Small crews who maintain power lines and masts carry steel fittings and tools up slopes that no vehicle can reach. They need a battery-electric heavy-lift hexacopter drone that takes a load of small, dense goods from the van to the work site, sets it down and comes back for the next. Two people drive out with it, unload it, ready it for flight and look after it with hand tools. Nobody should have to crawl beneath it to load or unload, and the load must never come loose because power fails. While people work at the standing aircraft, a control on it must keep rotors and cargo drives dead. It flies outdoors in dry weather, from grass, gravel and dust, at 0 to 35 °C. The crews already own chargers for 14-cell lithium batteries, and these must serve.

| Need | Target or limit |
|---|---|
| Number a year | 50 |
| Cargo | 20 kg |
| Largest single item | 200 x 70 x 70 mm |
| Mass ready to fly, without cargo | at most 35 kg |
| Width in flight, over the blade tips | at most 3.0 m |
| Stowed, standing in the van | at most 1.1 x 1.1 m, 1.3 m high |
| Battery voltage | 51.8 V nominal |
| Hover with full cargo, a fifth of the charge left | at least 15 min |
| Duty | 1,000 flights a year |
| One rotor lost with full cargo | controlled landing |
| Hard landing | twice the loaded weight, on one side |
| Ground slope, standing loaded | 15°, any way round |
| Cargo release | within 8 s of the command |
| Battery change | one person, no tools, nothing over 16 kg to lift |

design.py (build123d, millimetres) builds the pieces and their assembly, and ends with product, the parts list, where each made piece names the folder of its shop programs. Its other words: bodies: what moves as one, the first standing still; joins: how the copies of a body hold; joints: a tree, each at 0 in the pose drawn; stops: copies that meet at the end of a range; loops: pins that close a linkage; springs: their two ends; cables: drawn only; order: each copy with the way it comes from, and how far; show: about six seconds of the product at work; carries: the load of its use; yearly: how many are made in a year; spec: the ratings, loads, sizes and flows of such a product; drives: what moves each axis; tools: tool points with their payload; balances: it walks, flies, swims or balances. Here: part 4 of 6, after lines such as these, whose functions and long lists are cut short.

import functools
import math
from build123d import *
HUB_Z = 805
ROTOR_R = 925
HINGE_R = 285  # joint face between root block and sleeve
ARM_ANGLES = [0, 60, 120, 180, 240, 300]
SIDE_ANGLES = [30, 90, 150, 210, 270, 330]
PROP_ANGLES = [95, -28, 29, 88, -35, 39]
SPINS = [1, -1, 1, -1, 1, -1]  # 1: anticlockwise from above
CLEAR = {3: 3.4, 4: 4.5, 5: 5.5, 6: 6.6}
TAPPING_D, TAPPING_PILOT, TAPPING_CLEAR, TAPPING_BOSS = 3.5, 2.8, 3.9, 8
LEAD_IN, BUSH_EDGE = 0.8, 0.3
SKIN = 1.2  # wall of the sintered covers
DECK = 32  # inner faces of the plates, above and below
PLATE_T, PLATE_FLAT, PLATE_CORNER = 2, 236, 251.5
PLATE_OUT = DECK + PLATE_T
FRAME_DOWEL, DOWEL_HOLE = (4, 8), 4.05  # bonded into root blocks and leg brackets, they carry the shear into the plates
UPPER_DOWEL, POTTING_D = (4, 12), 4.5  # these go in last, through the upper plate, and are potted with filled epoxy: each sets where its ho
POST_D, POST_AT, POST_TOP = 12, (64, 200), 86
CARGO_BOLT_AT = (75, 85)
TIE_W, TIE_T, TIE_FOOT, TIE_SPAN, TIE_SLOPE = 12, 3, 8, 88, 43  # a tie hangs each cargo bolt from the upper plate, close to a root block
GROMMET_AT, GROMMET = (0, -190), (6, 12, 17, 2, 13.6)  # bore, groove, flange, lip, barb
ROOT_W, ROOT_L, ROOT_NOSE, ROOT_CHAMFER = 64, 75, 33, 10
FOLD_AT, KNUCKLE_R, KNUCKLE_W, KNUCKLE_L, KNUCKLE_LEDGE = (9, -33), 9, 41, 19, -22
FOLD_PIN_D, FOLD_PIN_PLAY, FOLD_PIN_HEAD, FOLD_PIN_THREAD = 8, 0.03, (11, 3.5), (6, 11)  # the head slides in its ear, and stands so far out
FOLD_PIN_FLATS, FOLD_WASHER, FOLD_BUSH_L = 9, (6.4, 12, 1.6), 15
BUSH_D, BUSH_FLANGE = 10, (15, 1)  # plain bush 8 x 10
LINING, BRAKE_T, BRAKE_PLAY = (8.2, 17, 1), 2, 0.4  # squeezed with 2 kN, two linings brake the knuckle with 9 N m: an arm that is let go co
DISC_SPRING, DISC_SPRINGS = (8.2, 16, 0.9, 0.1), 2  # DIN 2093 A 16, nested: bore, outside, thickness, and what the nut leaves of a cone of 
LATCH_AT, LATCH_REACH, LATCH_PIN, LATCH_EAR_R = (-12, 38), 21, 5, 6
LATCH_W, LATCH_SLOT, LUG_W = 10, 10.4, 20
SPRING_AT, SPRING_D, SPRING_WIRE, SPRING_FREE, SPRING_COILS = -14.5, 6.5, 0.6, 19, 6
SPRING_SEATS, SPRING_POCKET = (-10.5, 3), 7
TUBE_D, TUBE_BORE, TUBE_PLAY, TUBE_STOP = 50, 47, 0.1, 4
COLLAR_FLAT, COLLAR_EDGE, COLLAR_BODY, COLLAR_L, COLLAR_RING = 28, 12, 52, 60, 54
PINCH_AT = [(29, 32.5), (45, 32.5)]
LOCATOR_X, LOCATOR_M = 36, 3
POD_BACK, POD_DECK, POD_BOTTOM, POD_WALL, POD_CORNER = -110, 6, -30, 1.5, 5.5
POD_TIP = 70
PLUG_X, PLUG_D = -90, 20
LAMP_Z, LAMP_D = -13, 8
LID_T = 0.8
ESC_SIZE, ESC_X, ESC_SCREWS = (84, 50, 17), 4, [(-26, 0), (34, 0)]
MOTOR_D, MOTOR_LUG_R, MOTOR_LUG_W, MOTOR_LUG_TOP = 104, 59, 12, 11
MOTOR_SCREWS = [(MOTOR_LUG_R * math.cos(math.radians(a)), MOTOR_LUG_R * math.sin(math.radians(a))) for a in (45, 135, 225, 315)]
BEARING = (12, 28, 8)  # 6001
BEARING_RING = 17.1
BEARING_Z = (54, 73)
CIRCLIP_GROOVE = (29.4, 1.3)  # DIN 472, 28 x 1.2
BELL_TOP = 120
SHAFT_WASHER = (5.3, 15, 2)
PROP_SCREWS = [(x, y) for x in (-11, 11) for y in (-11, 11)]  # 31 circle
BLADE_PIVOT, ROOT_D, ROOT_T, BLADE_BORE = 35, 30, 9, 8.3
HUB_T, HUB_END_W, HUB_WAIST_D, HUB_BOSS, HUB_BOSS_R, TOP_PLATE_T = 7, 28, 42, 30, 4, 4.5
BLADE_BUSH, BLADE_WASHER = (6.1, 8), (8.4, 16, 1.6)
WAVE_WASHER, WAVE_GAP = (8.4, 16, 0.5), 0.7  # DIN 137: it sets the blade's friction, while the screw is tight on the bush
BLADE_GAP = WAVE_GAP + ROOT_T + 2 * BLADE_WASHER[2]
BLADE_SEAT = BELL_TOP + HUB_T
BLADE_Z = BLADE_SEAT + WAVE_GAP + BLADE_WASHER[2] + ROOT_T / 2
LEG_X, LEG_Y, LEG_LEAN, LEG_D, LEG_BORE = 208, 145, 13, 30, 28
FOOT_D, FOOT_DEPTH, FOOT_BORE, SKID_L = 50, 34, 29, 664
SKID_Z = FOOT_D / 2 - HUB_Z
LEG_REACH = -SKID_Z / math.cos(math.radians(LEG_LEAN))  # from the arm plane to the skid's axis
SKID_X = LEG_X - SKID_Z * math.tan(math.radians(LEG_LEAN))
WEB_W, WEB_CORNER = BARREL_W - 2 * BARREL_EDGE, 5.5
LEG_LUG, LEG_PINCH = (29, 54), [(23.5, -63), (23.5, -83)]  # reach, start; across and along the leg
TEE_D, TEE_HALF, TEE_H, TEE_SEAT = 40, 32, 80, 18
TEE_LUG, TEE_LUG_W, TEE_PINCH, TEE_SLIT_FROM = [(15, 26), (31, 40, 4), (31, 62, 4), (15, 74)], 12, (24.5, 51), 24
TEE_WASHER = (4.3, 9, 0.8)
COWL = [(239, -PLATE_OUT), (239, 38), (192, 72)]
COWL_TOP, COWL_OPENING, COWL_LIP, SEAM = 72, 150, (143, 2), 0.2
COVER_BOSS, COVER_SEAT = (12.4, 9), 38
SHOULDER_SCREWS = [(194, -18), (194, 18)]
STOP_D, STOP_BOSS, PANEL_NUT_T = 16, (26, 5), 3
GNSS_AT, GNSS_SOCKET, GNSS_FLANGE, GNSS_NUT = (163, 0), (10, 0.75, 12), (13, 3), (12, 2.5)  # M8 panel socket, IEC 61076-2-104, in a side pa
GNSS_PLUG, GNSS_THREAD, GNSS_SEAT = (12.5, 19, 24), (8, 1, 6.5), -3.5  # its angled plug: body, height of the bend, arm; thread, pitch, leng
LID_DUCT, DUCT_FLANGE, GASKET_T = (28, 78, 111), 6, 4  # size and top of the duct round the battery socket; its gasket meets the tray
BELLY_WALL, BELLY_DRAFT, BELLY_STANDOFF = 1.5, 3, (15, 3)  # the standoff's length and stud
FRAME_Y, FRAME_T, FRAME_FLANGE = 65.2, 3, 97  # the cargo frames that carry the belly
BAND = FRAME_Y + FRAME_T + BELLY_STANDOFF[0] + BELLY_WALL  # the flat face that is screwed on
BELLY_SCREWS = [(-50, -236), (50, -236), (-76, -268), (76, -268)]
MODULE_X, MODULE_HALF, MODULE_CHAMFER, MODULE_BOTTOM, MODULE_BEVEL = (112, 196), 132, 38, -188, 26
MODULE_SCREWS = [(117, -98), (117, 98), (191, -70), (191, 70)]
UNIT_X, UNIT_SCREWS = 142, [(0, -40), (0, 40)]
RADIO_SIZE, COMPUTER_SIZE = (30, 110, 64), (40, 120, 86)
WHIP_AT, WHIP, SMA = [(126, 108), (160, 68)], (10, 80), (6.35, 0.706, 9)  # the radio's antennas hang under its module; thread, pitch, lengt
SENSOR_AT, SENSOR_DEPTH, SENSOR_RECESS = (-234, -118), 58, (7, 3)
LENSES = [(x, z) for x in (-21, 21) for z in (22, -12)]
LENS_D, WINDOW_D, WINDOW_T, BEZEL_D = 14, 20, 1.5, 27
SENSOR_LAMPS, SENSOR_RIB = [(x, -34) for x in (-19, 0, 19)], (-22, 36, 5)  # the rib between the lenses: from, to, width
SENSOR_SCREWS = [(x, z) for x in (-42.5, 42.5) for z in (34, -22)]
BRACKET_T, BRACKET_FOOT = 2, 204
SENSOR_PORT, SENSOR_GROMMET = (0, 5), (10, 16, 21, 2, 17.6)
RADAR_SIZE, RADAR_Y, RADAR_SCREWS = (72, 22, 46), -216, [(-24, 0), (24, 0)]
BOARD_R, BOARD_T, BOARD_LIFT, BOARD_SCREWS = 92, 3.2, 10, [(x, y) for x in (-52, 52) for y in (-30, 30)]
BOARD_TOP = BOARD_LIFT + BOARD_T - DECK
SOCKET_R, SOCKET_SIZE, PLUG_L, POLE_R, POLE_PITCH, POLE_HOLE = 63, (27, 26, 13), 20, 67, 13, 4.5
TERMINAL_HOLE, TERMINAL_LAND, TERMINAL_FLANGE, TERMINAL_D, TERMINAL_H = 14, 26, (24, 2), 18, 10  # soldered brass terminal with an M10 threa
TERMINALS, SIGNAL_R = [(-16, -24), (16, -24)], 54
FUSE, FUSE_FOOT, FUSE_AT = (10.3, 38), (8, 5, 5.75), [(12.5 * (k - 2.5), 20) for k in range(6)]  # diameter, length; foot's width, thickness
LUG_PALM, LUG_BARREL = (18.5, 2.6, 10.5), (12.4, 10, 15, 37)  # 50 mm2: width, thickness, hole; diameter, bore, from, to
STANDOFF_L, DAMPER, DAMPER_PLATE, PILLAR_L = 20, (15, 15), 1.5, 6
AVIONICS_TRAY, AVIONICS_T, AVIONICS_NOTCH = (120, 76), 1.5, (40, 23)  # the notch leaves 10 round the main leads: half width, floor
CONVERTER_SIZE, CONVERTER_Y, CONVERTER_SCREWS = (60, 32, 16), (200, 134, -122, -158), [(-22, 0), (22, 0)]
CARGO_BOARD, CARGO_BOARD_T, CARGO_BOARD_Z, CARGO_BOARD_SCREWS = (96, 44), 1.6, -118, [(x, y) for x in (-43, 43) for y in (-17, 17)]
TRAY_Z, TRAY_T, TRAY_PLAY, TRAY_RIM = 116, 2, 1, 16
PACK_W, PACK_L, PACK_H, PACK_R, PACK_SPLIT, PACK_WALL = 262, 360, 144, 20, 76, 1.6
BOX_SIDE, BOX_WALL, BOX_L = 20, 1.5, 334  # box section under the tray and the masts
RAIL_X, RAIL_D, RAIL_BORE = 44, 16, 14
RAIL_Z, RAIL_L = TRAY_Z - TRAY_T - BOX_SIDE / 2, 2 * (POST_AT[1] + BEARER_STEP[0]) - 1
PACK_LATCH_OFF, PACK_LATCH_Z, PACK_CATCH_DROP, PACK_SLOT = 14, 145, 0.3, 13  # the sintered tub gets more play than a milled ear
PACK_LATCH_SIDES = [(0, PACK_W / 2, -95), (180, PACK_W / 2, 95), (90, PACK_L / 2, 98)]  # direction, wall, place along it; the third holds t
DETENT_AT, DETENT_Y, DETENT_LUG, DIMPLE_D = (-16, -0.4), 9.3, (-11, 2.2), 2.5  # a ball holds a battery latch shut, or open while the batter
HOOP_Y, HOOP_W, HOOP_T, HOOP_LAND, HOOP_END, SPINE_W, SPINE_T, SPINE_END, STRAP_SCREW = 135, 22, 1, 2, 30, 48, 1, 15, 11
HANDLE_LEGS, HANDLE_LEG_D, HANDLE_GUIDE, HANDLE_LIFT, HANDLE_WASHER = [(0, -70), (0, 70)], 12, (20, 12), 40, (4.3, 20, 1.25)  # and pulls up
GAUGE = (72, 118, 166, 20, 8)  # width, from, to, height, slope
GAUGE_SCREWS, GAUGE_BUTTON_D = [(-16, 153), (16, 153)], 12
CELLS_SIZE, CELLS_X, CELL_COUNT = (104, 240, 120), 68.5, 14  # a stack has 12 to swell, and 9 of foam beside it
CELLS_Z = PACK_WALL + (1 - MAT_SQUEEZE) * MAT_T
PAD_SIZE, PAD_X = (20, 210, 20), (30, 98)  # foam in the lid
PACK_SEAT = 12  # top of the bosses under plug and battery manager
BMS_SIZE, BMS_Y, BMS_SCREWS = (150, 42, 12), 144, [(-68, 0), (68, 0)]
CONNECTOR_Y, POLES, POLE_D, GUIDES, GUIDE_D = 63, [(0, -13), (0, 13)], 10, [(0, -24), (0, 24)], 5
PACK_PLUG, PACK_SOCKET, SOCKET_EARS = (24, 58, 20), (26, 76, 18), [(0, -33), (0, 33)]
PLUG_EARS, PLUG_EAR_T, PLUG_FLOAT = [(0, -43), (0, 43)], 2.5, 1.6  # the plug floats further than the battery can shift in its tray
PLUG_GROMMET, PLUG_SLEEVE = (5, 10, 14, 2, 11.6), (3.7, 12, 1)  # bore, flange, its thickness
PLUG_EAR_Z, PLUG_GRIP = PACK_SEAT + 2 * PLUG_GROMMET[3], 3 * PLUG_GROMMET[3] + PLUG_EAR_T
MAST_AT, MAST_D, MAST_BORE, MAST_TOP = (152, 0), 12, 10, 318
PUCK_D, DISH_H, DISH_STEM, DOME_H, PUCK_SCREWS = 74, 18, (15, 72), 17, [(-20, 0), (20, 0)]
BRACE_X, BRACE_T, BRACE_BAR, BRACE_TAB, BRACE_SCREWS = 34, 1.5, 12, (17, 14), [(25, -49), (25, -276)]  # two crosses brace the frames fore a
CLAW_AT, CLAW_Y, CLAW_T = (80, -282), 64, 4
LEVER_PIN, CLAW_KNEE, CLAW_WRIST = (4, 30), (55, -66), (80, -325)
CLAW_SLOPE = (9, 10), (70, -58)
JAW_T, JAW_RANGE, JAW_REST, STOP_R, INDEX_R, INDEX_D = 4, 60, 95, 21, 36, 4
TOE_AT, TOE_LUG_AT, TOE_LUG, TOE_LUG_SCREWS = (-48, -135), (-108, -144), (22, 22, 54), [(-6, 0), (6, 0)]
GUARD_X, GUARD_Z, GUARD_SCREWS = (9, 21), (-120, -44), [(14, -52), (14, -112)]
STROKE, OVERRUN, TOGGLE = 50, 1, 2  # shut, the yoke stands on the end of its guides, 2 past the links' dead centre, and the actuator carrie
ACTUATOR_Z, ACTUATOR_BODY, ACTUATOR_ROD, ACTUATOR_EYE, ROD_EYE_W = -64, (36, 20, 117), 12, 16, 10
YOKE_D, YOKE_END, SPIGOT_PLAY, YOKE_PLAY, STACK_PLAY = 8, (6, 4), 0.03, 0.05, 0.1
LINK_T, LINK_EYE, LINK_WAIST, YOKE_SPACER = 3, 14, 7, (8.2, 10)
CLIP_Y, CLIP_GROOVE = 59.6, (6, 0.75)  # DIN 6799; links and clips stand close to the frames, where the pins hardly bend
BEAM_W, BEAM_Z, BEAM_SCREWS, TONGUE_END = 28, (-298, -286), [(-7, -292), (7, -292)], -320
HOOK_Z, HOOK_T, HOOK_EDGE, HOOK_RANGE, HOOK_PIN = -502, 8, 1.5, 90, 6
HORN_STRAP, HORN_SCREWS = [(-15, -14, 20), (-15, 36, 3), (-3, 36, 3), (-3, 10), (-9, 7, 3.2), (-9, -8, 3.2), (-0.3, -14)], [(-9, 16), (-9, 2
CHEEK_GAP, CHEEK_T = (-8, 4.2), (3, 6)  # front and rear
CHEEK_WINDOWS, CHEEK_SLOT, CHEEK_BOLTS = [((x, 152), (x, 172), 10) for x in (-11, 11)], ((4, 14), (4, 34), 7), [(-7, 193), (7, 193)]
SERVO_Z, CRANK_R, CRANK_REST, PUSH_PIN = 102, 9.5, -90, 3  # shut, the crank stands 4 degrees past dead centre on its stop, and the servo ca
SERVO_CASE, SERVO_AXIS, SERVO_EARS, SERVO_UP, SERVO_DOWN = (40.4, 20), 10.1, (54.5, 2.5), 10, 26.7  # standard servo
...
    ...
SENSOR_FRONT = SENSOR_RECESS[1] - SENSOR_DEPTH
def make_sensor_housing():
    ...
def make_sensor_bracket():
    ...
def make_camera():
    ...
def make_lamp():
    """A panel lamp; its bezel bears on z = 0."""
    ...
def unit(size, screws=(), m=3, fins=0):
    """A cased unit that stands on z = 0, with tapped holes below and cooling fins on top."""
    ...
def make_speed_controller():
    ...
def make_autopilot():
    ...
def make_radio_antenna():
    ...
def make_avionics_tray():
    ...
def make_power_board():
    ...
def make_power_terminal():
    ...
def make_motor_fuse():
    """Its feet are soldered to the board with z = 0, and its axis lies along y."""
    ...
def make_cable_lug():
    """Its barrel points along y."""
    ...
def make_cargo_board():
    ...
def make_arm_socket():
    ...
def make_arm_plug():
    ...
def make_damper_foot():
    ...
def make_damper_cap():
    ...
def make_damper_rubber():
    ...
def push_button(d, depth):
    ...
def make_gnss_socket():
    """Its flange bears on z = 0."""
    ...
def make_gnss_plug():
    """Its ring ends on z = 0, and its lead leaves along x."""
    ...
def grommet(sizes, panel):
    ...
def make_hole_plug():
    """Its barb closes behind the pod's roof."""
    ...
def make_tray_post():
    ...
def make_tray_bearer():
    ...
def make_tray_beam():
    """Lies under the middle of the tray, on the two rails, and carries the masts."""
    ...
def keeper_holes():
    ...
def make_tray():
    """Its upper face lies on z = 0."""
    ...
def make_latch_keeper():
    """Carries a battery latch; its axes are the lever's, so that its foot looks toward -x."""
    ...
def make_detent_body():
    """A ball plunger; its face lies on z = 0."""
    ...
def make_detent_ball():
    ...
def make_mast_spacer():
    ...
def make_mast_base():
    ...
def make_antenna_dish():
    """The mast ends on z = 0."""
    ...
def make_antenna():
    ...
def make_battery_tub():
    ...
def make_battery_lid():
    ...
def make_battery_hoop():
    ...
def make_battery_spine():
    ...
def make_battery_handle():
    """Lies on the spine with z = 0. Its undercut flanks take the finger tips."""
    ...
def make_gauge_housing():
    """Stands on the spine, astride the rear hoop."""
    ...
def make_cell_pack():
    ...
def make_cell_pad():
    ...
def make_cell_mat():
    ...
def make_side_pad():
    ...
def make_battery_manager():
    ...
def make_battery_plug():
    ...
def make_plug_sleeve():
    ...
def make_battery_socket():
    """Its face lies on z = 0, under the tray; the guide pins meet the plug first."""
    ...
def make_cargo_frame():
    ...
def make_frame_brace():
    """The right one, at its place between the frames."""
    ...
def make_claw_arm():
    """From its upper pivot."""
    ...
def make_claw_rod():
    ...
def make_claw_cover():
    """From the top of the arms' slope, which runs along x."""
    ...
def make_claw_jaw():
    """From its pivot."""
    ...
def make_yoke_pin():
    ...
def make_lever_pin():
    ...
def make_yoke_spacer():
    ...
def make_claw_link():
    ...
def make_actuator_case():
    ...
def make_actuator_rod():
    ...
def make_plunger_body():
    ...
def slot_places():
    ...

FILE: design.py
def make_basket_front():
    """Bears on the basket's front wall with y = 0."""
    half, (slot_w, slot_h) = BASKET_W / 2 - 6, BASKET_SLOT
    with BuildPart() as front:
        pad("Y", box(-half, half, 0, BASKET_H, 8), -FASCIA_T, 0)
        chamfer(front.edges().group_by(Axis.Y)[0], 6)
        pocket("Y", box(5.5 - half, half - 5.5, 5.5, BASKET_H - 5.5, 4), FASCIA_WALL - FASCIA_T, 0)
        pocket("Y", box(2 - half, half - 2, 2, BASKET_H - 2, 6), 6 - FASCIA_T, 0)
        boss("Y", FASCIA_SCREWS, TAPPING_BOSS, FASCIA_WALL - FASCIA_T, 0)
        for x, z in slot_places():
            pocket("Y", shifted(centred(slot_w, slot_h, 8), x, z), -FASCIA_T, 0)
            pad("Y", slot((x, z), (x + slot_w / 2 + 2, z), 12), -FASCIA_T, FASCIA_WALL - FASCIA_T)  # cleat for a lashing strap
        hole("Y", FASCIA_SCREWS, TAPPING_PILOT, 2 - FASCIA_T, 0)
    return front.part


def make_bail():
    (peak, shoulder), lower = BAIL
    half, face = shoulder[0], BAIL_Y + BAIL_T
    side = [(half - 8, shoulder[1]), shoulder, (half, lower[0][1]), *lower[:-1]]
    with BuildPart() as bail:
        pad("Z", bent([(half, face - BAIL_TAB), (half, face), (-half, face), (-half, face - BAIL_TAB)], BAIL_T, BAIL_T), lower[0][1], peak[1])
        pad("Y", [peak, *side, lower[-1], *flipped(side)], face - BAIL_TAB, face, Mode.INTERSECT)
        hole("Y", [(0, STUD_Z - BASKET_Z)], CLEAR[5], BAIL_Y, face)
        hole("X", BAIL_SCREWS, CLEAR[4], -half, half)
    return bail.part


def make_bail_shackle():
    """From the roller's middle. It straddles roller and bail, and passes under the hook's ring."""
    near, far, r = -BAIL_Y, BAIL_Y + BAIL_T, SHACKLE_W / 2
    with BuildPart() as shackle:
        pad("X", bent([(far, r), (far, -SHACKLE_DROP), (near, -SHACKLE_DROP), (near, r)], SHACKLE_T, 2.2), -r, r)
        pad("Y", slot((0, 0), (0, -2 * SHACKLE_DROP), SHACKLE_W), 2 * near, 2 * far, Mode.INTERSECT)
        hole("Y", [(0, 0)], CLEAR[5], 2 * near, 2 * far)
    return shackle.part


# ---- Standard parts
HEADS = {"ISO4762": {3: (5.5, 3), 4: (7, 4), 5: (8.5, 5), 6: (10, 6)}, "ISO7380": {3: (5.7, 1.65), 4: (7.6, 2.2), 5: (9.5, 2.75), 6: (10.5, 3.3), 10: (17.5, 5.5)}}
NUTS = {"ISO10511": {4: (7, 5), 5: (8, 6.2), 6: (10, 7)}, "ISO4035": {5: (8, 2.5), 8: (13, 4), 12: (18, 6)}}


def key_socket(flats, top, depth):
    with BuildSketch() as socket:
        RegularPolygon(flats / 2, 6, major_radius=False)
    pocket("Z", socket.sketch, top - depth, top)


@functools.cache
def screw(standard, m, length):
    d, k = HEADS[standard][m]
    head = [(d / 2, 0), (d / 2, 0.9 * k), (0.45 * d, k)] if standard == "ISO4762" else [(d / 2, 0), (d / 2, 0.15 * k), (0.45 * d, 0.4 * k), (0.2 * d, k)]
    with BuildPart() as part:
        spin(solid_of([(0.38 * m, -length), (m / 2, 0.12 * m - length), (m / 2, 0), *head]))
        key_socket(m * (0.8 if standard == "ISO4762" else 0.55), k, 0.55 * k)
    return part.part


@functools.cache
def tapping_screw(length):
    with BuildPart() as part:
        spin(solid_of([(0.35, -length), (TAPPING_D / 2, 2.8 - length), (TAPPING_D / 2, 0), (3.3, 0), (3.3, 1.7), (2.25, 2.9)]))
    return part.part


@functools.cache
def shoulder_screw(d, length, m, thread, head, height):
    with BuildPart() as part:
        spin(solid_of([(0.38 * m, -thread), (m / 2, 0.6 - thread), (m / 2, -2.5), (0.38 * m, -2.5), (0.38 * m, 0), (d / 2, 0), (d / 2, length), (head / 2, length), (head / 2, length + height - 0.5), (head / 2 - 0.5, length + height)]))
        key_socket(d / 2, length + height, 0.55 * height)
    return part.part


def hexagon_bar(flats, length, m, turn=0):
    with BuildPart() as part:
        with BuildSketch():
            RegularPolygon(flats / 2, 6, major_radius=False, rotation=turn)
        extrude(amount=length)
        hole("Z", [(0, 0)], m, 0, length)
    return part.part


@functools.cache
def nut(standard, m):
    return hexagon_bar(*NUTS[standard][m], m)


def pillar(length, stud):
    with BuildPart() as part:
        add(hexagon_bar(5.5, length, 3, 30))
        boss("Z", [(0, 0)], 3, -stud, length / 4)
    return part.part


@functools.cache
def dowel(d, length, edge=0):
    with BuildPart() as pin:
        boss("Z", [(0, 0)], d, 0, length)
        chamfer(pin.edges().filter_by(GeomType.CIRCLE), edge or d / 10)
    return pin.part


def flanged_bush(length):
    with BuildPart() as bush:
        boss("Z", [(0, 0)], BUSH_D, BUSH_FLANGE[1] - length, 0)
        chamfer(bush.edges().group_by(Axis.Z)[0], 0.45)
        boss("Z", [(0, 0)], BUSH_FLANGE[0], 0, BUSH_FLANGE[1])
        chamfer(bush.edges().group_by(Axis.Z)[-1], LEAD_IN / 2)
        hole("Z", [(0, 0)], 8, -length, length)
    return bush.part


def open_ring(bore, d, t, gap):
    with BuildPart() as ring:
        add(sleeve(bore, d, t))
        pocket("Z", box(0, d, -gap / 2, gap / 2), 0, t)
    return ring.part


# ---- Places
WAYS = {"+X": Rot(0, 90, 0), "-X": Rot(0, -90, 0), "+Y": Rot(-90, 0, 0), "-Y": Rot(90, 0, 0), "+Z": Rot(0, 0, 0), "-Z": Rot(180, 0, 0)}
ORIGIN = [(0, 0)]


def spots(frames, way, centres, level):
    """In each frame, a place at each centre, that far along the axis, with its z turned that way."""
    point = {"X": lambda u, v: (level, u, v), "Y": lambda u, v: (u, level, v), "Z": lambda u, v: (u, v, level)}[way[1]]
    return [frame * Pos(*point(*c[:2])) * WAYS[way] for frame in frames for c in centres]


def both(frames, axis, centres, level, inward=False):
    """Spots on the two faces at plus and minus level."""
    signs = "-+" if inward else "+-"
    return [p for frame in frames for sign, at in zip(signs, (level, -level)) for p in spots([frame], sign + axis, centres, at)]


def moved(frames, x=0, y=0, z=0):
    return [frame * Pos(x, y, z) for frame in frames]


def spun(frames, *angles):
    return [frame * Rot(0, 0, a) for frame in frames for a in angles]


def aimed(frames, origin, x_dir, z_dir):
    return [frame * Plane(origin, x_dir, z_dir).location for frame in frames]


HUB = [Pos(0, 0, HUB_Z)]
HALVES, ARMS = spun(HUB, 0, 180), spun(HUB, *ARM_ANGLES)
HINGES, MOTORS = moved(ARMS, HINGE_R), moved(ARMS, ROTOR_R)
COLLARS = [collar_ for hinge, motor in zip(HINGES, MOTORS) for collar_ in (hinge, motor * Pos(POD_BACK, 0, 0) * Rot(0, 0, 180))]
ROTORS = [motor * Rot(0, 0, prop - arm) for motor, prop, arm in zip(MOTORS, PROP_ANGLES, ARM_ANGLES)]
BLADES = moved(spun(ROTORS, 0, 180), BLADE_PIVOT, 0, BLADE_Z)
PACK_LATCHES = [p for angle, wall, along in PACK_LATCH_SIDES for p in aimed(spun(HUB, angle), (wall + PACK_LATCH_OFF, along, PACK_LATCH_Z), (0, 0, 1), (1, 0, 0))]
ARM_LATCHES = moved(HINGES, LATCH_AT[0], 0, LATCH_AT[1])
LATCHES = ARM_LATCHES + PACK_LATCHES
BRACKETS = [p for y in (-LEG_Y, LEG_Y) for p in moved(HALVES, LEG_X, y)]
LEGS = [bracket * Rot(0, -LEG_LEAN, 0) for bracket in BRACKETS]
TEES, SKIDS = moved(LEGS, z=-LEG_REACH), moved(HALVES, SKID_X, 0, SKID_Z)
SENSOR, PACK, HOOK, BASKET = moved(HUB, 0, *SENSOR_AT), moved(HUB, z=TRAY_Z), moved(HUB, z=HOOK_Z), moved(HUB, z=BASKET_Z)
MASTS, GNSS_PORTS = spots(HUB, "+Z", MAST_HOLES, 0), moved(spun(HUB, *SIDE_ANGLES[0::3]), *GNSS_AT, COWL_TOP)
DAMPERS = spots(HUB, "+Z", BOARD_SCREWS, BOARD_TOP + STANDOFF_L)
GAUGE_SEAT = moved(PACK, z=PACK_H + SPINE_T)
CLAWS = moved(HALVES, CLAW_AT[0], 0, CLAW_AT[1])
JAWS = moved(CLAWS, CLAW_WRIST[0], 0, CLAW_WRIST[1])
REAR = [1, -1]  # the sign of y that is the rear, in the right and the left claw's frame
FRAME_OUT, JAW_OUT, PROP_TOP = FRAME_Y + FRAME_T, FRAME_Y + JAW_T, BLADE_SEAT + BLADE_GAP
AVIONICS_Z, CHEEK_FRONT = BOARD_TOP + STANDOFF_L + DAMPER[1], CHEEK_GAP[0] - CHEEK_T[0]
SERVO_AT = (0, CHEEK_GAP[1] + CHEEK_T[1] + SERVO_EARS[1], SERVO_Z)
BRACE_SPOTS = both(HUB, "Y", BRACE_SCREWS + flipped(BRACE_SCREWS), FRAME_OUT)


def on_jaws(face, centre, level):
    """A spot on the rear (1) or front (-1) face of each jaw."""
    return [p for jaw, rear in zip(JAWS, REAR) for p in spots([jaw], "+Y" if face * rear > 0 else "-Y", [centre], face * rear * level)]


def in_plane(start, end):
    return end[0] - start[0], 0, end[1] - start[1]


PLUNGERS = on_jaws(1, polar(INDEX_R, JAW_REST), CLAW_Y + 15.6)

PLACES = {
    "Lower plate": moved(HUB, z=-PLATE_OUT),
    "Upper plate": moved(HUB, z=DECK),
    "Plate spacer": spots(HUB, "+Z", SPACER_HOLES, -DECK),
    "Post spacer": spots(HUB, "+Z", four(*POST_AT), -DECK),
    "Lower plate screw": spots(HUB, "-Z", ROOT_HOLES + LEG_HOLES + SPACER_HOLES, -PLATE_OUT),
    "Upper plate screw": spots(HUB, "+Z", ROOT_HOLES + LEG_HOLES, PLATE_OUT),
    "Post spacer screw": spots(HUB, "-Z", four(*POST_AT), -PLATE_OUT),
    "Frame dowel": spots(HUB, "-Z", DOWEL_HOLES, DOWEL_DEPTH - DECK),
    "Upper dowel": spots(HUB, "+Z", DOWEL_HOLES, DECK - POTTING_DEPTH),
    "Root block": HINGES,
    "Hinge sleeve": HINGES,
    "Fold bush": both(HINGES, "Y", [FOLD_AT], KNUCKLE_W / 2 - FOLD_BUSH_L),
    "Fold lining": both(HINGES, "Y", [FOLD_AT], KNUCKLE_W / 2),
    "Brake plate": spots(HINGES, "-Y", [FOLD_AT], -LINING_Y),
    "Fold pin": spots(HINGES, "-Y", [FOLD_AT], -BRAKE_Y),
    "Fold spring": [p for hinge in HINGES for k in range(DISC_SPRINGS) for p in spots([hinge], "+Y", [FOLD_AT], ROOT_W / 2 + k * DISC_SPRING[2])],
    "Fold washer": spots(HINGES, "+Y", [FOLD_AT], FOLD_WASHER_Y),
    "Fold nut": spots(HINGES, "+Y", [FOLD_AT], FOLD_WASHER_Y + FOLD_WASHER[2]),
    "Latch lever": LATCHES,
    "Latch spring": moved(LATCHES, SPRING_AT, 0, SPRING_SEATS[0]),
    "Latch pivot": spots(LATCHES, "+Y", ORIGIN, -LUG_W / 2),
    "Arm catch pin": spots(HINGES, "+Y", [CATCH_AT], -LUG_W / 2),
    "Arm tube": spots(HINGES, "+X", ORIGIN, TUBE_STOP),
    "Collar screw": spots(COLLARS, "-Y", PINCH_AT, -LUG_W / 2),
    "Locating screw": both(COLLARS, "Y", [(LOCATOR_X, 0)], COLLAR_FLAT),
    "Motor pod": MOTORS,
    "Pod lid": moved(MOTORS, z=POD_BOTTOM),
    "Pod lid screw": spots(MOTORS, "-Z", MOTOR_SCREWS, POD_BOTTOM - LID_T),
    "Speed controller": moved(MOTORS, ESC_X, 0, POD_BOTTOM),
    "Controller screw": spots(MOTORS, "-Z", ESC_SCREWS, POD_BOTTOM - LID_T),
    "Arm lamp": spots(MOTORS, "+X", [(0, LAMP_Z)], POD_TIP),
    "Pod plug": moved(MOTORS, PLUG_X, 0, COLLAR_FLAT),
    "Motor base": MOTORS,
    "Motor ring": MOTORS,
    "Motor screw": spots(MOTORS, "+Z", MOTOR_SCREWS, MOTOR_LUG_TOP),
    "Bearing outer ring": [motor * Pos(0, 0, z) for motor in MOTORS for z in BEARING_Z],
    "Bearing inner ring": [rotor * Pos(0, 0, z) for rotor in ROTORS for z in BEARING_Z],
    "Outer spacer": moved(MOTORS, z=BEARING_Z[0] + BEARING[2]),
    "Inner spacer": moved(ROTORS, z=BEARING_Z[0] + BEARING[2]),
    "Bearing circlip": moved(MOTORS, z=BEARING_Z[0] - 1.2),
    "Stator core": MOTORS,
    "Stator winding": MOTORS,
    "Motor bell": ROTORS,
    "Magnet ring": ROTORS,
    "Motor shaft": ROTORS,
    "Shaft washer": spots(ROTORS, "-Z", ORIGIN, BEARING_Z[0]),
    "Shaft screw": spots(ROTORS, "-Z", ORIGIN, BEARING_Z[0] - SHAFT_WASHER[2]),
    "Propeller hub": moved(ROTORS, z=BELL_TOP),
    "Propeller plate": moved(ROTORS, z=PROP_TOP),
    "Propeller screw": spots(ROTORS, "+Z", PROP_SCREWS, PROP_TOP + TOP_PLATE_T),
    "Blade screw": spots(ROTORS, "+Z", BLADE_PIVOTS, PROP_TOP + TOP_PLATE_T),
    "Blade bush": spots(ROTORS, "+Z", BLADE_PIVOTS, BLADE_SEAT),
    "Blade spring washer": spots(ROTORS, "+Z", BLADE_PIVOTS, BLADE_SEAT),
    "Lower blade washer": moved(BLADES, z=-ROOT_T / 2 - BLADE_WASHER[2]),
    "Upper blade washer": moved(BLADES, z=ROOT_T / 2),
    "Left-hand blade": [b for k, b in enumerate(BLADES) if SPINS[k // 2] < 0],
    "Right-hand blade": [b for k, b in enumerate(BLADES) if SPINS[k // 2] > 0],
    "Leg bracket": BRACKETS,
    "Leg screw": spots(LEGS, "-Y", LEG_PINCH, -WEB_W / 2),
    "Leg tube": moved(TEES, z=TEE_SEAT),
    "Skid tee": TEES,
    "Tee washer": both(TEES, "Y", [TEE_PINCH], TEE_LUG_W / 2),
    "Tee screw": spots(TEES, "-Y", [TEE_PINCH], -TEE_LUG_W / 2 - TEE_WASHER[2]),
    "Tee nut": spots(TEES, "+Y", [TEE_PINCH], TEE_LUG_W / 2 + TEE_WASHER[2]),
    "Skid tube": spots(SKIDS, "+Y", ORIGIN, -SKID_L / 2),
    "Skid foot": both(SKIDS, "Y", ORIGIN, SKID_L / 2, inward=True),
    "Left side panel": spun(HUB, *SIDE_ANGLES[0::3]),
    "Right side panel": spun(HUB, *SIDE_ANGLES[2::3]),
    "Tail panel": spun(HUB, SIDE_ANGLES[1]),
    "Nose panel": spun(HUB, SIDE_ANGLES[4]),
    "Panel screw": spots(HUB, "+Z", SPACER_HOLES, COVER_SEAT),
    "GNSS socket": GNSS_PORTS,
    "GNSS socket nut": spots(GNSS_PORTS, "-Z", ORIGIN, -SKIN),
    "GNSS plug": spun(moved(GNSS_PORTS, z=GNSS_SEAT), -90 - SIDE_ANGLES[0]),
    "Hub lid": moved(HUB, z=COWL_TOP),
    "Duct gasket": moved(HUB, 0, CONNECTOR_Y, LID_DUCT[2]),
    "Shoulder cover": ARMS,
    "Shoulder cover screw": spots(ARMS, "+Z", SHOULDER_SCREWS, COWL_TOP + 4),
    "Belly half": HALVES,
    "Belly standoff": spots(HALVES, "-Y", BELLY_SCREWS, -FRAME_OUT),
    "Belly screw": spots(HALVES, "-Y", BELLY_SCREWS, -BAND),
    "Side module": HALVES,
    "Module screw": spots(HALVES, "+Z", MODULE_SCREWS, -DECK),
    "Radio": moved(HALVES[:1], UNIT_X, 0, MODULE_BOTTOM + SKIN),
    "Radio antenna": spots(HUB, "+Z", WHIP_AT, MODULE_BOTTOM),
    "Radio antenna nut": spots(HUB, "+Z", WHIP_AT, MODULE_BOTTOM + SKIN),
    "Computer": moved(HALVES[1:], UNIT_X, 0, MODULE_BOTTOM + SKIN),
    "Unit screw": spots(HALVES, "-Z", shifted(UNIT_SCREWS, UNIT_X, 0), MODULE_BOTTOM),
    "Sensor bracket": SENSOR,
    "Sensor housing": SENSOR,
    "Sensor screw": spots(SENSOR, "+Y", SENSOR_SCREWS, BRACKET_T),
    "Camera": spots(SENSOR, "-Y", LENSES, SENSOR_FRONT + 4),
    "Camera window": spots(SENSOR, "-Y", LENSES, SENSOR_FRONT),
    "Sensor lamp": spots(SENSOR, "-Y", SENSOR_LAMPS, SENSOR_FRONT),
    "Sensor grommet": spots(SENSOR, "+Y", [SENSOR_PORT], BRACKET_T / 2),
    "Radar": moved(HUB, 0, RADAR_Y, -DECK),
    "Radar screw": spots(HUB, "-Z", RADAR_HOLES, -PLATE_OUT - BRACKET_T),
    "Grommet": moved(HUB, *GROMMET_AT, -DECK - PLATE_T / 2),
    "Board spacer": spots(HUB, "+Z", BOARD_SCREWS, -DECK),
    "Board screw": spots(HUB, "-Z", BOARD_SCREWS, -PLATE_OUT),
    "Power board": moved(HUB, z=BOARD_TOP - BOARD_T),
    "Power terminal": spots(HUB, "+Z", TERMINALS, BOARD_TOP),
    "Cable lug": spots(HUB, "+Z", TERMINALS, BOARD_TOP + TERMINAL_H),
    "Terminal bolt": spots(HUB, "+Z", TERMINALS, BOARD_TOP + TERMINAL_H + LUG_PALM[1]),
    "Arm socket": moved(ARMS, SOCKET_R, 0, BOARD_TOP),
    "Motor fuse": spots(HUB, "-Z", FUSE_AT, BOARD_TOP - BOARD_T),
    "Arm plug": moved(ARMS, SOCKET_R + SOCKET_SIZE[0], 0, BOARD_TOP),
    "Standoff": spots(HUB, "+Z", BOARD_SCREWS, BOARD_TOP),
    "Damper foot": DAMPERS,
    "Damper rubber": DAMPERS,
    "Damper cap": DAMPERS,
    "Avionics tray": moved(HUB, z=AVIONICS_Z),
    "Avionics screw": spots(HUB, "+Z", BOARD_SCREWS, AVIONICS_Z + AVIONICS_T),
    "Autopilot": moved(HUB, z=AVIONICS_Z + AVIONICS_T),
    "Payload converter": moved(HUB, 0, CONVERTER_Y[0], -DECK),
    "Servo converter": moved(HUB, 0, CONVERTER_Y[1], -DECK),
    "Avionics converter": spots(HUB, "+Z", [(0, y) for y in CONVERTER_Y[2:]], -DECK),
    "Converter screw": spots(HUB, "-Z", CONVERTER_HOLES, -PLATE_OUT),
    "Stop button": spots(HUB, "+Y", ORIGIN, COWL[0][0] + STOP_BOSS[1]),
    "Stop button nut": spots(HUB, "-Y", ORIGIN, COWL[0][0] - SKIN),
    "Tray post": spots(HUB, "+Z", four(*POST_AT), PLATE_OUT),
    "Tray bearer": moved(HALVES, 0, -POST_AT[1], POST_TOP),
    "Tray rail": spots(HUB, "+Y", [(-RAIL_X, RAIL_Z), (RAIL_X, RAIL_Z)], -RAIL_L / 2),
    "Tray beam": moved(HUB, z=RAIL_Z),
    "Battery tray": PACK,
    "Tray screw": spots(PACK, "+Z", four(*POST_AT), 0),
    "Latch keeper": PACK_LATCHES,
    "Keeper screw": spots(PACK, "-Z", keeper_holes(), -TRAY_T),
    "Detent body": spots(PACK_LATCHES, "-Y", [DETENT_AT], DETENT_Y),
    "Detent ball": spots(PACK_LATCHES, "-Y", [DETENT_AT], DETENT_Y),
    "Battery socket": moved(PACK, 0, CONNECTOR_Y, -TRAY_T),
    "Socket screw": spots(PACK, "+Z", shifted(SOCKET_EARS, 0, CONNECTOR_Y), 0),
    "Mast base": moved(MASTS, z=TRAY_Z),
    "Mast spacer": moved(HALVES, *MAST_AT, RAIL_Z - BOX_SIDE / 2 + BOX_WALL),
    "Mast nut": spots(MASTS, "-Z", ORIGIN, RAIL_Z - BOX_SIDE / 2),
    "Mast tube": moved(MASTS, z=MAST_FOOT),
    "Antenna dish": moved(MASTS, z=MAST_TOP),
    "Antenna": moved(MASTS, z=MAST_TOP + DISH_H),
    "Antenna screw": spots(MASTS, "-Z", PUCK_SCREWS, MAST_TOP + DISH_H - 4),
    "Battery tub": PACK,
    "Battery lid": PACK,
    "Battery catch pin": spots(PACK_LATCHES, "+Y", [PACK_CATCH], -LUG_W / 2),
    "Battery spine": PACK,
    "Spine screw": both(PACK, "Y", [(x, SPINE_END + STRAP_SCREW) for x in (-12, 12)], PACK_L / 2 + SPINE_T),
    "Battery hoop": spots(PACK, "+Z", [(0, -HOOP_Y), (0, HOOP_Y)], 0),
    "Hoop screw": both(PACK, "X", [(y, HOOP_END + STRAP_SCREW) for y in (-HOOP_Y, HOOP_Y)], PACK_W / 2 + HOOP_LAND + HOOP_T),
    "Battery handle": GAUGE_SEAT,
    "Handle washer": spots(GAUGE_SEAT, "-Z", HANDLE_LEGS, -HANDLE_LEG_L),
    "Handle screw": spots(GAUGE_SEAT, "-Z", HANDLE_LEGS, -HANDLE_LEG_L - HANDLE_WASHER[2]),
    "Gauge housing": GAUGE_SEAT,
    "Gauge screw": spots(GAUGE_SEAT, "+Z", GAUGE_SCREWS, 3),
    "Battery button": moved(GAUGE_SEAT, 0, HOOP_Y + 3, GAUGE[3]),
    "Battery button nut": spots(GAUGE_SEAT, "-Z", [(0, HOOP_Y + 3)], GAUGE[3] - 3),
    "Cell pack": moved(spun(PACK, 0, 180), CELLS_X, 0, CELLS_Z),
    "Cell pad": spots(spun(PACK, 0, 180), "-Z", [(x, 0) for x in PAD_X], PACK_H - PACK_WALL),
    "Cell mat": moved(spun(PACK, 0, 180), CELLS_X, 0, PACK_WALL),
    "Side pad": aimed(spun(PACK, 0, 180), (PACK_W / 2 - PACK_WALL, 0, PACK_SPLIT / 2), (0, 1, 0), (-1, 0, 0)),
    "Battery manager": moved(PACK, 0, BMS_Y, PACK_SEAT),
    "Manager screw": spots(PACK, "+Z", shifted(BMS_SCREWS, 0, BMS_Y), PACK_SEAT + 2),
    "Battery plug": moved(PACK, 0, CONNECTOR_Y),
    "Plug grommet": spots(PACK, "+Z", shifted(PLUG_EARS, 0, CONNECTOR_Y), PLUG_EAR_Z + PLUG_EAR_T / 2),
    "Plug sleeve": spots(PACK, "+Z", shifted(PLUG_EARS, 0, CONNECTOR_Y), PACK_SEAT),
    "Plug screw": spots(PACK, "+Z", shifted(PLUG_EARS, 0, CONNECTOR_Y), PACK_SEAT + PLUG_GRIP + PLUG_SLEEVE[2]),
    "Cargo frame": HALVES,
    "Frame brace": HALVES,
    "Brace screw": BRACE_SPOTS,
    "Brace nut": [p * Pos(0, 0, -FRAME_T - BRACE_T) * WAYS["-Z"] for p in BRACE_SPOTS],
    "Cargo bolt": spots(HUB, "+Z", four(*CARGO_BOLT_AT), TIE_T - DECK),
    "Cargo nut": spots(HUB, "-Z", four(*CARGO_BOLT_AT), -PLATE_OUT - FRAME_T),
    "Cargo tie": [HUB[0] * Pos(*bolt) * Rot(0, 0, angle) for angle, bolt in zip(TIE_ANGLES, four(*CARGO_BOLT_AT))],
    "Tie screw": spots(HUB, "+Z", TIE_HOLES, PLATE_OUT),
    "Board pillar": spots(HUB, "+Y", shifted(CARGO_BOARD_SCREWS, 0, CARGO_BOARD_Z), FRAME_OUT),
    "Cargo board": spots(HUB, "+Y", [(0, CARGO_BOARD_Z)], FRAME_OUT + PILLAR_L),
    "Cargo board screw": spots(HUB, "+Y", shifted(CARGO_BOARD_SCREWS, 0, CARGO_BOARD_Z), FRAME_OUT + PILLAR_L + CARGO_BOARD_T),
    "Claw bush": spots(HALVES, "-Y", [CLAW_AT, *flipped([CLAW_AT])], FRAME_Y),
    "Claw pivot": both(CLAWS, "Y", ORIGIN, CLAW_Y),
    "Claw arm": [claw * Pos(0, face * rear * (CLAW_Y - CLAW_T / 2), 0) for claw, rear in zip(CLAWS, REAR) for face in (1, -1)],
    "Claw rod": spots(CLAWS, "+Y", [(0, 0), CLAW_KNEE, CLAW_WRIST], CLAW_T - CLAW_Y),
    "Claw screw": both(CLAWS, "Y", [CLAW_KNEE], CLAW_Y),
    "Claw cover": [claw * Pos(CLAW_SLOPE[0][0], 0, CLAW_SLOPE[0][1]) * Rot(0, -SLOPE_ANGLE, 0) for claw in CLAWS],
    "Claw cover screw": both(CLAWS, "Y", CLAW_COVER_HOLES, CLAW_Y),
    "Lever pin": spots(CLAWS, "+Y", [LEVER_PIN], 0),

    "Claw link": [p for half in HALVES for y in (LINK_Y[0], -LINK_Y[1] - LINK_T) for p in aimed([half], (0, y, YOKE_Z), (LINK_REACH, 0, TOGGLE), (0, 1, 0))],
    "Yoke spacer": [p for z, face in ((ACTUATOR_Z, ANCHOR_Y), (YOKE_Z, ROD_EYE_W / 2)) for p in both(HUB, "Y", [(0, z)], face + STACK_PLAY)],
    "Yoke pin": spots(HUB, "+Y", [(0, ACTUATOR_Z), (0, YOKE_Z)], 0),
    "Yoke clip": [p for z in (ACTUATOR_Z, YOKE_Z) for p in both(HUB, "Y", [(0, z)], CLIP_Y)],
    "Actuator case": moved(HUB, z=ACTUATOR_Z),
    "Actuator rod": moved(HUB, z=YOKE_Z),
    "Claw jaw": [jaw * Pos(0, face * rear * (FRAME_Y + JAW_T / 2), 0) for jaw, rear in zip(JAWS, REAR) for face in (1, -1)],
    "Jaw bush": [jaw * p for jaw, rear in zip(JAWS, REAR) for p in both([Pos()], "Y", ORIGIN, FRAME_Y, inward=True)[::rear]],
    "Jaw pivot": both(JAWS, "Y", ORIGIN, CLAW_Y),
    "Jaw washer": both(JAWS, "Y", ORIGIN, CLAW_Y + 8),
    "Jaw stop screw": both(JAWS, "Y", [polar(STOP_R, JAW_REST)], JAW_OUT),
    "Plunger body": PLUNGERS,
    "Plunger pin": PLUNGERS,
    "Plunger nut": on_jaws(1, polar(INDEX_R, JAW_REST), JAW_OUT),
    "Toe rod": spots(JAWS, "+Y", [TOE_AT], -FRAME_Y),
    "Toe screw": both(JAWS, "Y", [TOE_AT], JAW_OUT),
    "Right runner": JAWS[:1],
    "Left runner": JAWS[1:],
    "Toe lug": [Pos(p.position) for p in on_jaws(-1, TOE_LUG_AT, JAW_OUT)],
    "Toe lug screw": [p for lug in on_jaws(-1, TOE_LUG_AT, FRAME_Y) for p in spots([Pos(lug.position)], "+Y", TOE_LUG_SCREWS, 0)],
    "Jaw guard": JAWS,
    "Guard screw": both(JAWS, "Y", GUARD_SCREWS, JAW_OUT),
    "Hook beam": HUB,
    "Beam screw": both(HUB, "Y", BEAM_SCREWS, FRAME_OUT),
    "Rear cheek": moved(HOOK, y=CHEEK_GAP[1]),
    "Front cheek": moved(HOOK, y=CHEEK_FRONT),
    "Cheek bolt": spots(HOOK, "-Y", CHEEK_BOLTS, CHEEK_FRONT),
    "Hook horn": HOOK,
    "Horn screw": spots(HOOK, "-Y", HORN_SCREWS, CHEEK_FRONT),
    "Hook jaw": HOOK,
    "Hook pivot": spots(HOOK, "-Y", ORIGIN, CHEEK_GAP[1]),
    "Hook pivot nut": spots(HOOK, "+Y", ORIGIN, CHEEK_GAP[1] + CHEEK_T[1]),
    "Hook spacer": spots(HOOK, "+Y", ORIGIN + HORN_SCREWS, CHEEK_GAP[0]),
    "Jaw pin": spots(HOOK, "+Y", [JAW_PIN], CHEEK_GAP[0] + 0.2),
    "Crank pin": spots(HOOK, "+Y", [CRANK_PIN], CHEEK_GAP[0] + 0.2),
    "Crank stop": spots(HOOK, "+Y", [CRANK_STOP], CHEEK_FRONT),
    "Push rod": aimed(HOOK, (JAW_PIN[0], CHEEK_GAP[0] + 0.4, JAW_PIN[1]), in_plane(JAW_PIN, CRANK_PIN), (0, 1, 0)),
    "Servo case": aimed(HOOK, SERVO_AT, (0, 0, -1), (0, -1, 0)),
    "Servo crank": aimed(HOOK, SERVO_AT, in_plane((0, SERVO_Z), CRANK_PIN), (0, -1, 0)),
    "Servo screw": spots(HOOK, "+Y", [(y, SERVO_Z - x) for x, y in SERVO_HOLES], SERVO_AT[1]),
    "Basket": BASKET,
    "Basket front": moved(BASKET, y=-BASKET_L / 2),
    "Basket screw": spots(BASKET, "+Y", FASCIA_SCREWS, BASKET_T - BASKET_L / 2),
    "Bail": BASKET,
    "Bail screw": both(BASKET, "X", BAIL_SCREWS, BASKET_W / 2),
    "Bail nut": both(BASKET, "X", BAIL_SCREWS, BASKET_W / 2 - BASKET_T - BAIL_T, inward=True),
    "Bail roller": spots(HUB, "-Y", [(0, STUD_Z)], ROLLER[1] / 2),
    "Roller core": spots(HUB, "-Y", [(0, STUD_Z)], BAIL_Y),
    "Bail shackle": moved(HUB, z=STUD_Z),
    "Bail stud": spots(HUB, "-Y", [(0, STUD_Z)], -BAIL_Y - SHACKLE_T),
    "Stud nut": spots(HUB, "+Y", [(0, STUD_Z)], BAIL_Y + BAIL_T + SHACKLE_T),
}


def placed(kind, piece):
    return [place * piece for place in PLACES[kind]]


if __name__ == "__main__":
    assembly = Compound(children=[
        *placed("Lower plate", make_lower_plate()),  # Lower plate
        *placed("Upper plate", make_upper_plate()),  # Upper plate
        *placed("Plate spacer", make_plate_spacer()),  # Plate spacer
        *placed("Post spacer", make_post_spacer()),  # Post spacer
        *placed("Lower plate screw", screw("ISO7380", 4, 10)),  # Lower plate screw
        *placed("Upper plate screw", screw("ISO7380", 4, 10)),  # Upper plate screw
        *placed("Post spacer screw", screw("ISO7380", 5, 12)),  # Post spacer screw
        *placed("Frame dowel", dowel(*FRAME_DOWEL, 0.6)),  # Frame dowel
        *placed("Upper dowel", dowel(*UPPER_DOWEL, 0.6)),  # Upper dowel
        *placed("Root block", make_root_block()),  # Root block
        *placed("Hinge sleeve", make_hinge_sleeve()),  # Hinge sleeve
        *placed("Fold bush", sleeve(FOLD_PIN_D, BUSH_D, FOLD_BUSH_L, BUSH_EDGE)),  # Fold bush
        *placed("Fold lining", sleeve(*LINING)),  # Fold lining
        *placed("Brake plate", make_brake_plate()),  # Brake plate
        *placed("Fold pin", make_fold_pin()),  # Fold pin
        *placed("Fold spring", make_disc_spring()),  # Fold spring
        *placed("Fold washer", sleeve(*FOLD_WASHER)),  # Fold washer
        *placed("Fold nut", nut("ISO10511", 6)),  # Fold nut
        *placed("Latch lever", make_latch_lever()),  # Latch lever
        *placed("Latch spring", make_latch_spring()),  # Latch spring
        *placed("Latch pivot", dowel(5, 20)),  # Latch pivot
        *placed("Arm catch pin", dowel(5, 20)),  # Arm catch pin
        *placed("Arm tube", make_arm_tube()),  # Arm tube
        *placed("Collar screw", screw("ISO4762", 4, 20)),  # Collar screw
        *placed("Locating screw", screw("ISO7380", 3, 5)),  # Locating screw
        *placed("Motor pod", make_pod()),  # Motor pod
        *placed("Pod lid", make_pod_lid()),  # Pod lid
        *placed("Pod lid screw", screw("ISO7380", 3, 8)),  # Pod lid screw
        *placed("Speed controller", make_speed_controller()),  # Speed controller
        *placed("Controller screw", screw("ISO7380", 3, 8)),  # Controller screw
        *placed("Arm lamp", make_lamp()),  # Arm lamp
        *placed("Pod plug", make_hole_plug()),  # Pod plug
        *placed("Motor base", make_motor_base()),  # Motor base
        *placed("Motor ring", make_motor_ring()),  # Motor ring
        *placed("Motor screw", screw("ISO7380", 4, 12)),  # Motor screw
        *placed("Bearing outer ring", sleeve(BEARING_RING + 0.1, *BEARING[1:], 0.3)),  # Bearing outer ring
        *placed("Bearing inner ring", sleeve(BEARING[0], BEARING_RING, BEARING[2])),  # Bearing inner ring
        *placed("Outer spacer", make_outer_spacer()),  # Outer spacer
        *placed("Inner spacer", make_inner_spacer()),  # Inner spacer
        *placed("Bearing circlip", open_ring(23.6, CIRCLIP_GROOVE[0], 1.2, 5.4)),  # Bearing circlip
        *placed("Stator core", make_stator_core()),  # Stator core
        *placed("Stator winding", make_stator_winding()),  # Stator winding
        *placed("Motor bell", make_motor_bell()),  # Motor bell
        *placed("Magnet ring", make_magnet_ring()),  # Magnet ring
        *placed("Motor shaft", make_motor_shaft()),  # Motor shaft
        *placed("Shaft washer", sleeve(*SHAFT_WASHER)),  # Shaft washer
        *placed("Shaft screw", screw("ISO4762", 5, 12)),  # Shaft screw
        *placed("Propeller hub", make_propeller_hub()),  # Propeller hub
        *placed("Propeller plate", make_propeller_plate()),  # Propeller plate
        *placed("Propeller screw", screw("ISO4762", 4, 35)),  # Propeller screw
        *placed("Blade screw", screw("ISO4762", 6, 25)),  # Blade screw
        *placed("Blade bush", make_blade_bush()),  # Blade bush
        *placed("Blade spring washer", sleeve(*WAVE_WASHER)),  # Blade spring washer
        *placed("Lower blade washer", sleeve(*BLADE_WASHER)),  # Lower blade washer
        *placed("Upper blade washer", sleeve(*BLADE_WASHER)),  # Upper blade washer
        *placed("Left-hand blade", make_left_hand_blade()),  # Left-hand blade
        *placed("Right-hand blade", make_right_hand_blade()),  # Right-hand blade
        *placed("Leg bracket", make_leg_bracket()),  # Leg bracket
        *placed("Leg screw", screw("ISO4762", 4, 12)),  # Leg screw
        *placed("Leg tube", sleeve(LEG_BORE, LEG_D, LEG_L)),  # Leg tube
        *placed("Skid tee", make_tee()),  # Skid tee
        *placed("Tee washer", sleeve(*TEE_WASHER)),  # Tee washer
        *placed("Tee screw", screw("ISO4762", 4, 20)),  # Tee screw
        *placed("Tee nut", nut("ISO10511", 4)),  # Tee nut
        *placed("Skid tube", sleeve(LEG_BORE, LEG_D, SKID_L)),  # Skid tube
        *placed("Skid foot", make_skid_foot()),  # Skid foot
        *placed("Left side panel", make_left_side_panel()),  # Left side panel
        *placed("Right side panel", make_right_side_panel()),  # Right side panel
        *placed("Tail panel", make_tail_panel()),  # Tail panel
        *placed("Nose panel", make_nose_panel()),  # Nose panel
        *placed("Panel screw", screw("ISO4762", 4, 16)),  # Panel screw
        *placed("GNSS socket", make_gnss_socket()),  # GNSS socket
        *placed("GNSS socket nut", hexagon_bar(*GNSS_NUT, GNSS_SOCKET[0])),  # GNSS socket nut
        *placed("GNSS plug", make_gnss_plug()),  # GNSS plug
        *placed("Hub lid", make_hub_lid()),  # Hub lid
        *placed("Duct gasket", make_duct_gasket()),  # Duct gasket
        *placed("Shoulder cover", make_shoulder()),  # Shoulder cover
        *placed("Shoulder cover screw", tapping_screw(16)),  # Shoulder cover screw
        *placed("Belly half", make_belly_half()),  # Belly half
        *placed("Belly standoff", pillar(*BELLY_STANDOFF)),  # Belly standoff
        *placed("Belly screw", screw("ISO7380", 3, 6)),  # Belly screw
        *placed("Side module", make_side_module()),  # Side module
        *placed("Module screw", tapping_screw(16)),  # Module screw
        *placed("Radio", unit(RADIO_SIZE, UNIT_SCREWS, fins=3)),  # Radio
        *placed("Radio antenna", make_radio_antenna()),  # Radio antenna
        *placed("Radio antenna nut", hexagon_bar(9, 2, SMA[0])),  # Radio antenna nut
        *placed("Computer", unit(COMPUTER_SIZE, UNIT_SCREWS, fins=5)),  # Computer
        *placed("Unit screw", screw("ISO7380", 3, 8)),  # Unit screw
        *placed("Sensor bracket", make_sensor_bracket()),  # Sensor bracket
        *placed("Sensor housing", make_sensor_housing()),  # Sensor housing
        *placed("Sensor screw", tapping_screw(13)),  # Sensor screw
        *placed("Camera", make_camera()),  # Camera
        *placed("Camera window", dowel(WINDOW_D, WINDOW_T, 0.2)),  # Camera window
        *placed("Sensor lamp", make_lamp()),  # Sensor lamp
        *placed("Sensor grommet", grommet(SENSOR_GROMMET, BRACKET_T)),  # Sensor grommet
        *placed("Radar", unit(RADAR_SIZE, RADAR_SCREWS, 4)),  # Radar
        *placed("Radar screw", screw("ISO7380", 4, 10)),  # Radar screw
        *placed("Grommet", grommet(GROMMET, PLATE_T)),  # Grommet
        *placed("Board spacer", sleeve(4.3, 8, BOARD_LIFT)),  # Board spacer
        *placed("Board screw", screw("ISO7380", 4, 20)),  # Board screw
        *placed("Power board", make_power_board()),  # Power board
        *placed("Power terminal", make_power_terminal()),  # Power terminal
        *placed("Cable lug", make_cable_lug()),  # Cable lug
        *placed("Terminal bolt", screw("ISO7380", 10, 12)),  # Terminal bolt
        *placed("Arm socket", make_arm_socket()),  # Arm socket
        *placed("Motor fuse", make_motor_fuse()),  # Motor fuse
        *placed("Arm plug", make_arm_plug()),  # Arm plug
        *placed("Standoff", hexagon_bar(7, STANDOFF_L, 4, 30)),  # Standoff
        *placed("Damper foot", make_damper_foot()),  # Damper foot
        *placed("Damper rubber", make_damper_rubber()),  # Damper rubber
        *placed("Damper cap", make_damper_cap()),  # Damper cap
        *placed("Avionics tray", make_avionics_tray()),  # Avionics tray
        *placed("Avionics screw", screw("ISO7380", 4, 5)),  # Avionics screw
        *placed("Autopilot", make_autopilot()),  # Autopilot
        *placed("Payload converter", unit(CONVERTER_SIZE, CONVERTER_SCREWS, fins=9)),  # Payload converter
        *placed("Servo converter", unit(CONVERTER_SIZE, CONVERTER_SCREWS, fins=9)),  # Servo converter
        *placed("Avionics converter", unit(CONVERTER_SIZE, CONVERTER_SCREWS, fins=9)),  # Avionics converter
        *placed("Converter screw", screw("ISO7380", 3, 8)),  # Converter screw
        *placed("Stop button", push_button(STOP_D, 26)),  # Stop button
        *placed("Stop button nut", hexagon_bar(STOP_D + 3, PANEL_NUT_T, STOP_D)),  # Stop button nut
        *placed("Tray post", make_tray_post()),  # Tray post
        *placed("Tray bearer", make_tray_bearer()),  # Tray bearer
        *placed("Tray rail", sleeve(RAIL_BORE, RAIL_D, RAIL_L)),  # Tray rail
        *placed("Tray beam", make_tray_beam()),  # Tray beam
        *placed("Battery tray", make_tray()),  # Battery tray
        *placed("Tray screw", screw("ISO4762", 5, 100)),  # Tray screw
        *placed("Latch keeper", make_latch_keeper()),  # Latch keeper
        *placed("Keeper screw", screw("ISO7380", 4, 8)),  # Keeper screw
        *placed("Detent body", make_detent_body()),  # Detent body
        *placed("Detent ball", make_detent_ball()),  # Detent ball
        *placed("Battery socket", make_battery_socket()),  # Battery socket
        *placed("Socket screw", screw("ISO7380", 3, 8)),  # Socket screw
        *placed("Mast base", make_mast_base()),  # Mast base
        *placed("Mast spacer", make_mast_spacer()),  # Mast spacer
        *placed("Mast nut", nut("ISO4035", 12)),  # Mast nut
        *placed("Mast tube", sleeve(MAST_BORE, MAST_D, MAST_TOP - MAST_FOOT)),  # Mast tube
        *placed("Antenna dish", make_antenna_dish()),  # Antenna dish
        *placed("Antenna", make_antenna()),  # Antenna
        *placed("Antenna screw", screw("ISO7380", 3, 8)),  # Antenna screw
        *placed("Battery tub", make_battery_tub()),  # Battery tub
        *placed("Battery lid", make_battery_lid()),  # Battery lid
        *placed("Battery catch pin", dowel(5, 20)),  # Battery catch pin
        *placed("Battery spine", make_battery_spine()),  # Battery spine
        *placed("Spine screw", tapping_screw(13)),  # Spine screw
        *placed("Battery hoop", make_battery_hoop()),  # Battery hoop
        *placed("Hoop screw", tapping_screw(13)),  # Hoop screw
        *placed("Battery handle", make_battery_handle()),  # Battery handle
        *placed("Handle washer", sleeve(*HANDLE_WASHER)),  # Handle washer
        *placed("Handle screw", tapping_screw(16)),  # Handle screw
        *placed("Gauge housing", make_gauge_housing()),  # Gauge housing
        *placed("Gauge screw", tapping_screw(13)),  # Gauge screw
        *placed("Battery button", push_button(GAUGE_BUTTON_D, 12)),  # Battery button
        *placed("Battery button nut", hexagon_bar(GAUGE_BUTTON_D + 2, PANEL_NUT_T, GAUGE_BUTTON_D)),  # Battery button nut
        *placed("Cell pack", make_cell_pack()),  # Cell pack
        *placed("Cell pad", make_cell_pad()),  # Cell pad
        *placed("Cell mat", make_cell_mat()),  # Cell mat
        *placed("Side pad", make_side_pad()),  # Side pad
        *placed("Battery manager", make_battery_manager()),  # Battery manager
        *placed("Manager screw", tapping_screw(9.5)),  # Manager screw
        *placed("Battery plug", make_battery_plug()),  # Battery plug
        *placed("Plug grommet", grommet(PLUG_GROMMET, PLUG_EAR_T)),  # Plug grommet
        *placed("Plug sleeve", make_plug_sleeve()),  # Plug sleeve
        *placed("Plug screw", tapping_screw(19)),  # Plug screw
        *placed("Cargo frame", make_cargo_frame()),  # Cargo frame
        *placed("Frame brace", make_frame_brace()),  # Frame brace
        *placed("Brace screw", screw("ISO7380", 4, 12)),  # Brace screw
        *placed("Brace nut", nut("ISO10511", 4)),  # Brace nut
        *placed("Cargo bolt", screw("ISO4762", 6, 20)),  # Cargo bolt
        *placed("Cargo nut", nut("ISO10511", 6)),  # Cargo nut
        *placed("Cargo tie", make_cargo_tie()),  # Cargo tie
        *placed("Tie screw", screw("ISO7380", 4, 6)),  # Tie screw
        *placed("Board pillar", pillar(PILLAR_L, 6)),  # Board pillar
        *placed("Cargo board", make_cargo_board()),  # Cargo board
        *placed("Cargo board screw", screw("ISO7380", 3, 5)),  # Cargo board screw
        *placed("Claw bush", flanged_bush(5.5)),  # Claw bush
        *placed("Claw pivot", shoulder_screw(8, 10, 6, 11, 13, 5.5)),  # Claw pivot
        *placed("Claw arm", make_claw_arm()),  # Claw arm
        *placed("Claw rod", make_claw_rod()),  # Claw rod
        *placed("Claw screw", screw("ISO7380", 6, 16)),  # Claw screw
        *placed("Claw cover", make_claw_cover()),  # Claw cover
        *placed("Claw cover screw", tapping_screw(13)),  # Claw cover screw
        *placed("Lever pin", make_lever_pin()),  # Lever pin
        *placed("Claw link", make_claw_link()),  # Claw link
        *placed("Yoke spacer", make_yoke_spacer()),  # Yoke spacer
        *placed("Yoke pin", make_yoke_pin()),  # Yoke pin
        *placed("Yoke clip", open_ring(6, 12, 0.7, 5.2)),  # Yoke clip
        *placed("Actuator case", make_actuator_case()),  # Actuator case
        *placed("Actuator rod", make_actuator_rod()),  # Actuator rod
        *placed("Claw jaw", make_claw_jaw()),  # Claw jaw
        *placed("Jaw bush", flanged_bush(5.5)),  # Jaw bush
        *placed("Jaw pivot", shoulder_screw(8, 10, 6, 11, 13, 5.5)),  # Jaw pivot
        *placed("Jaw washer", sleeve(8.4, 24, 2)),  # Jaw washer
        *placed("Jaw stop screw", screw("ISO4762", 5, 10)),  # Jaw stop screw
        *placed("Plunger body", make_plunger_body()),  # Plunger body
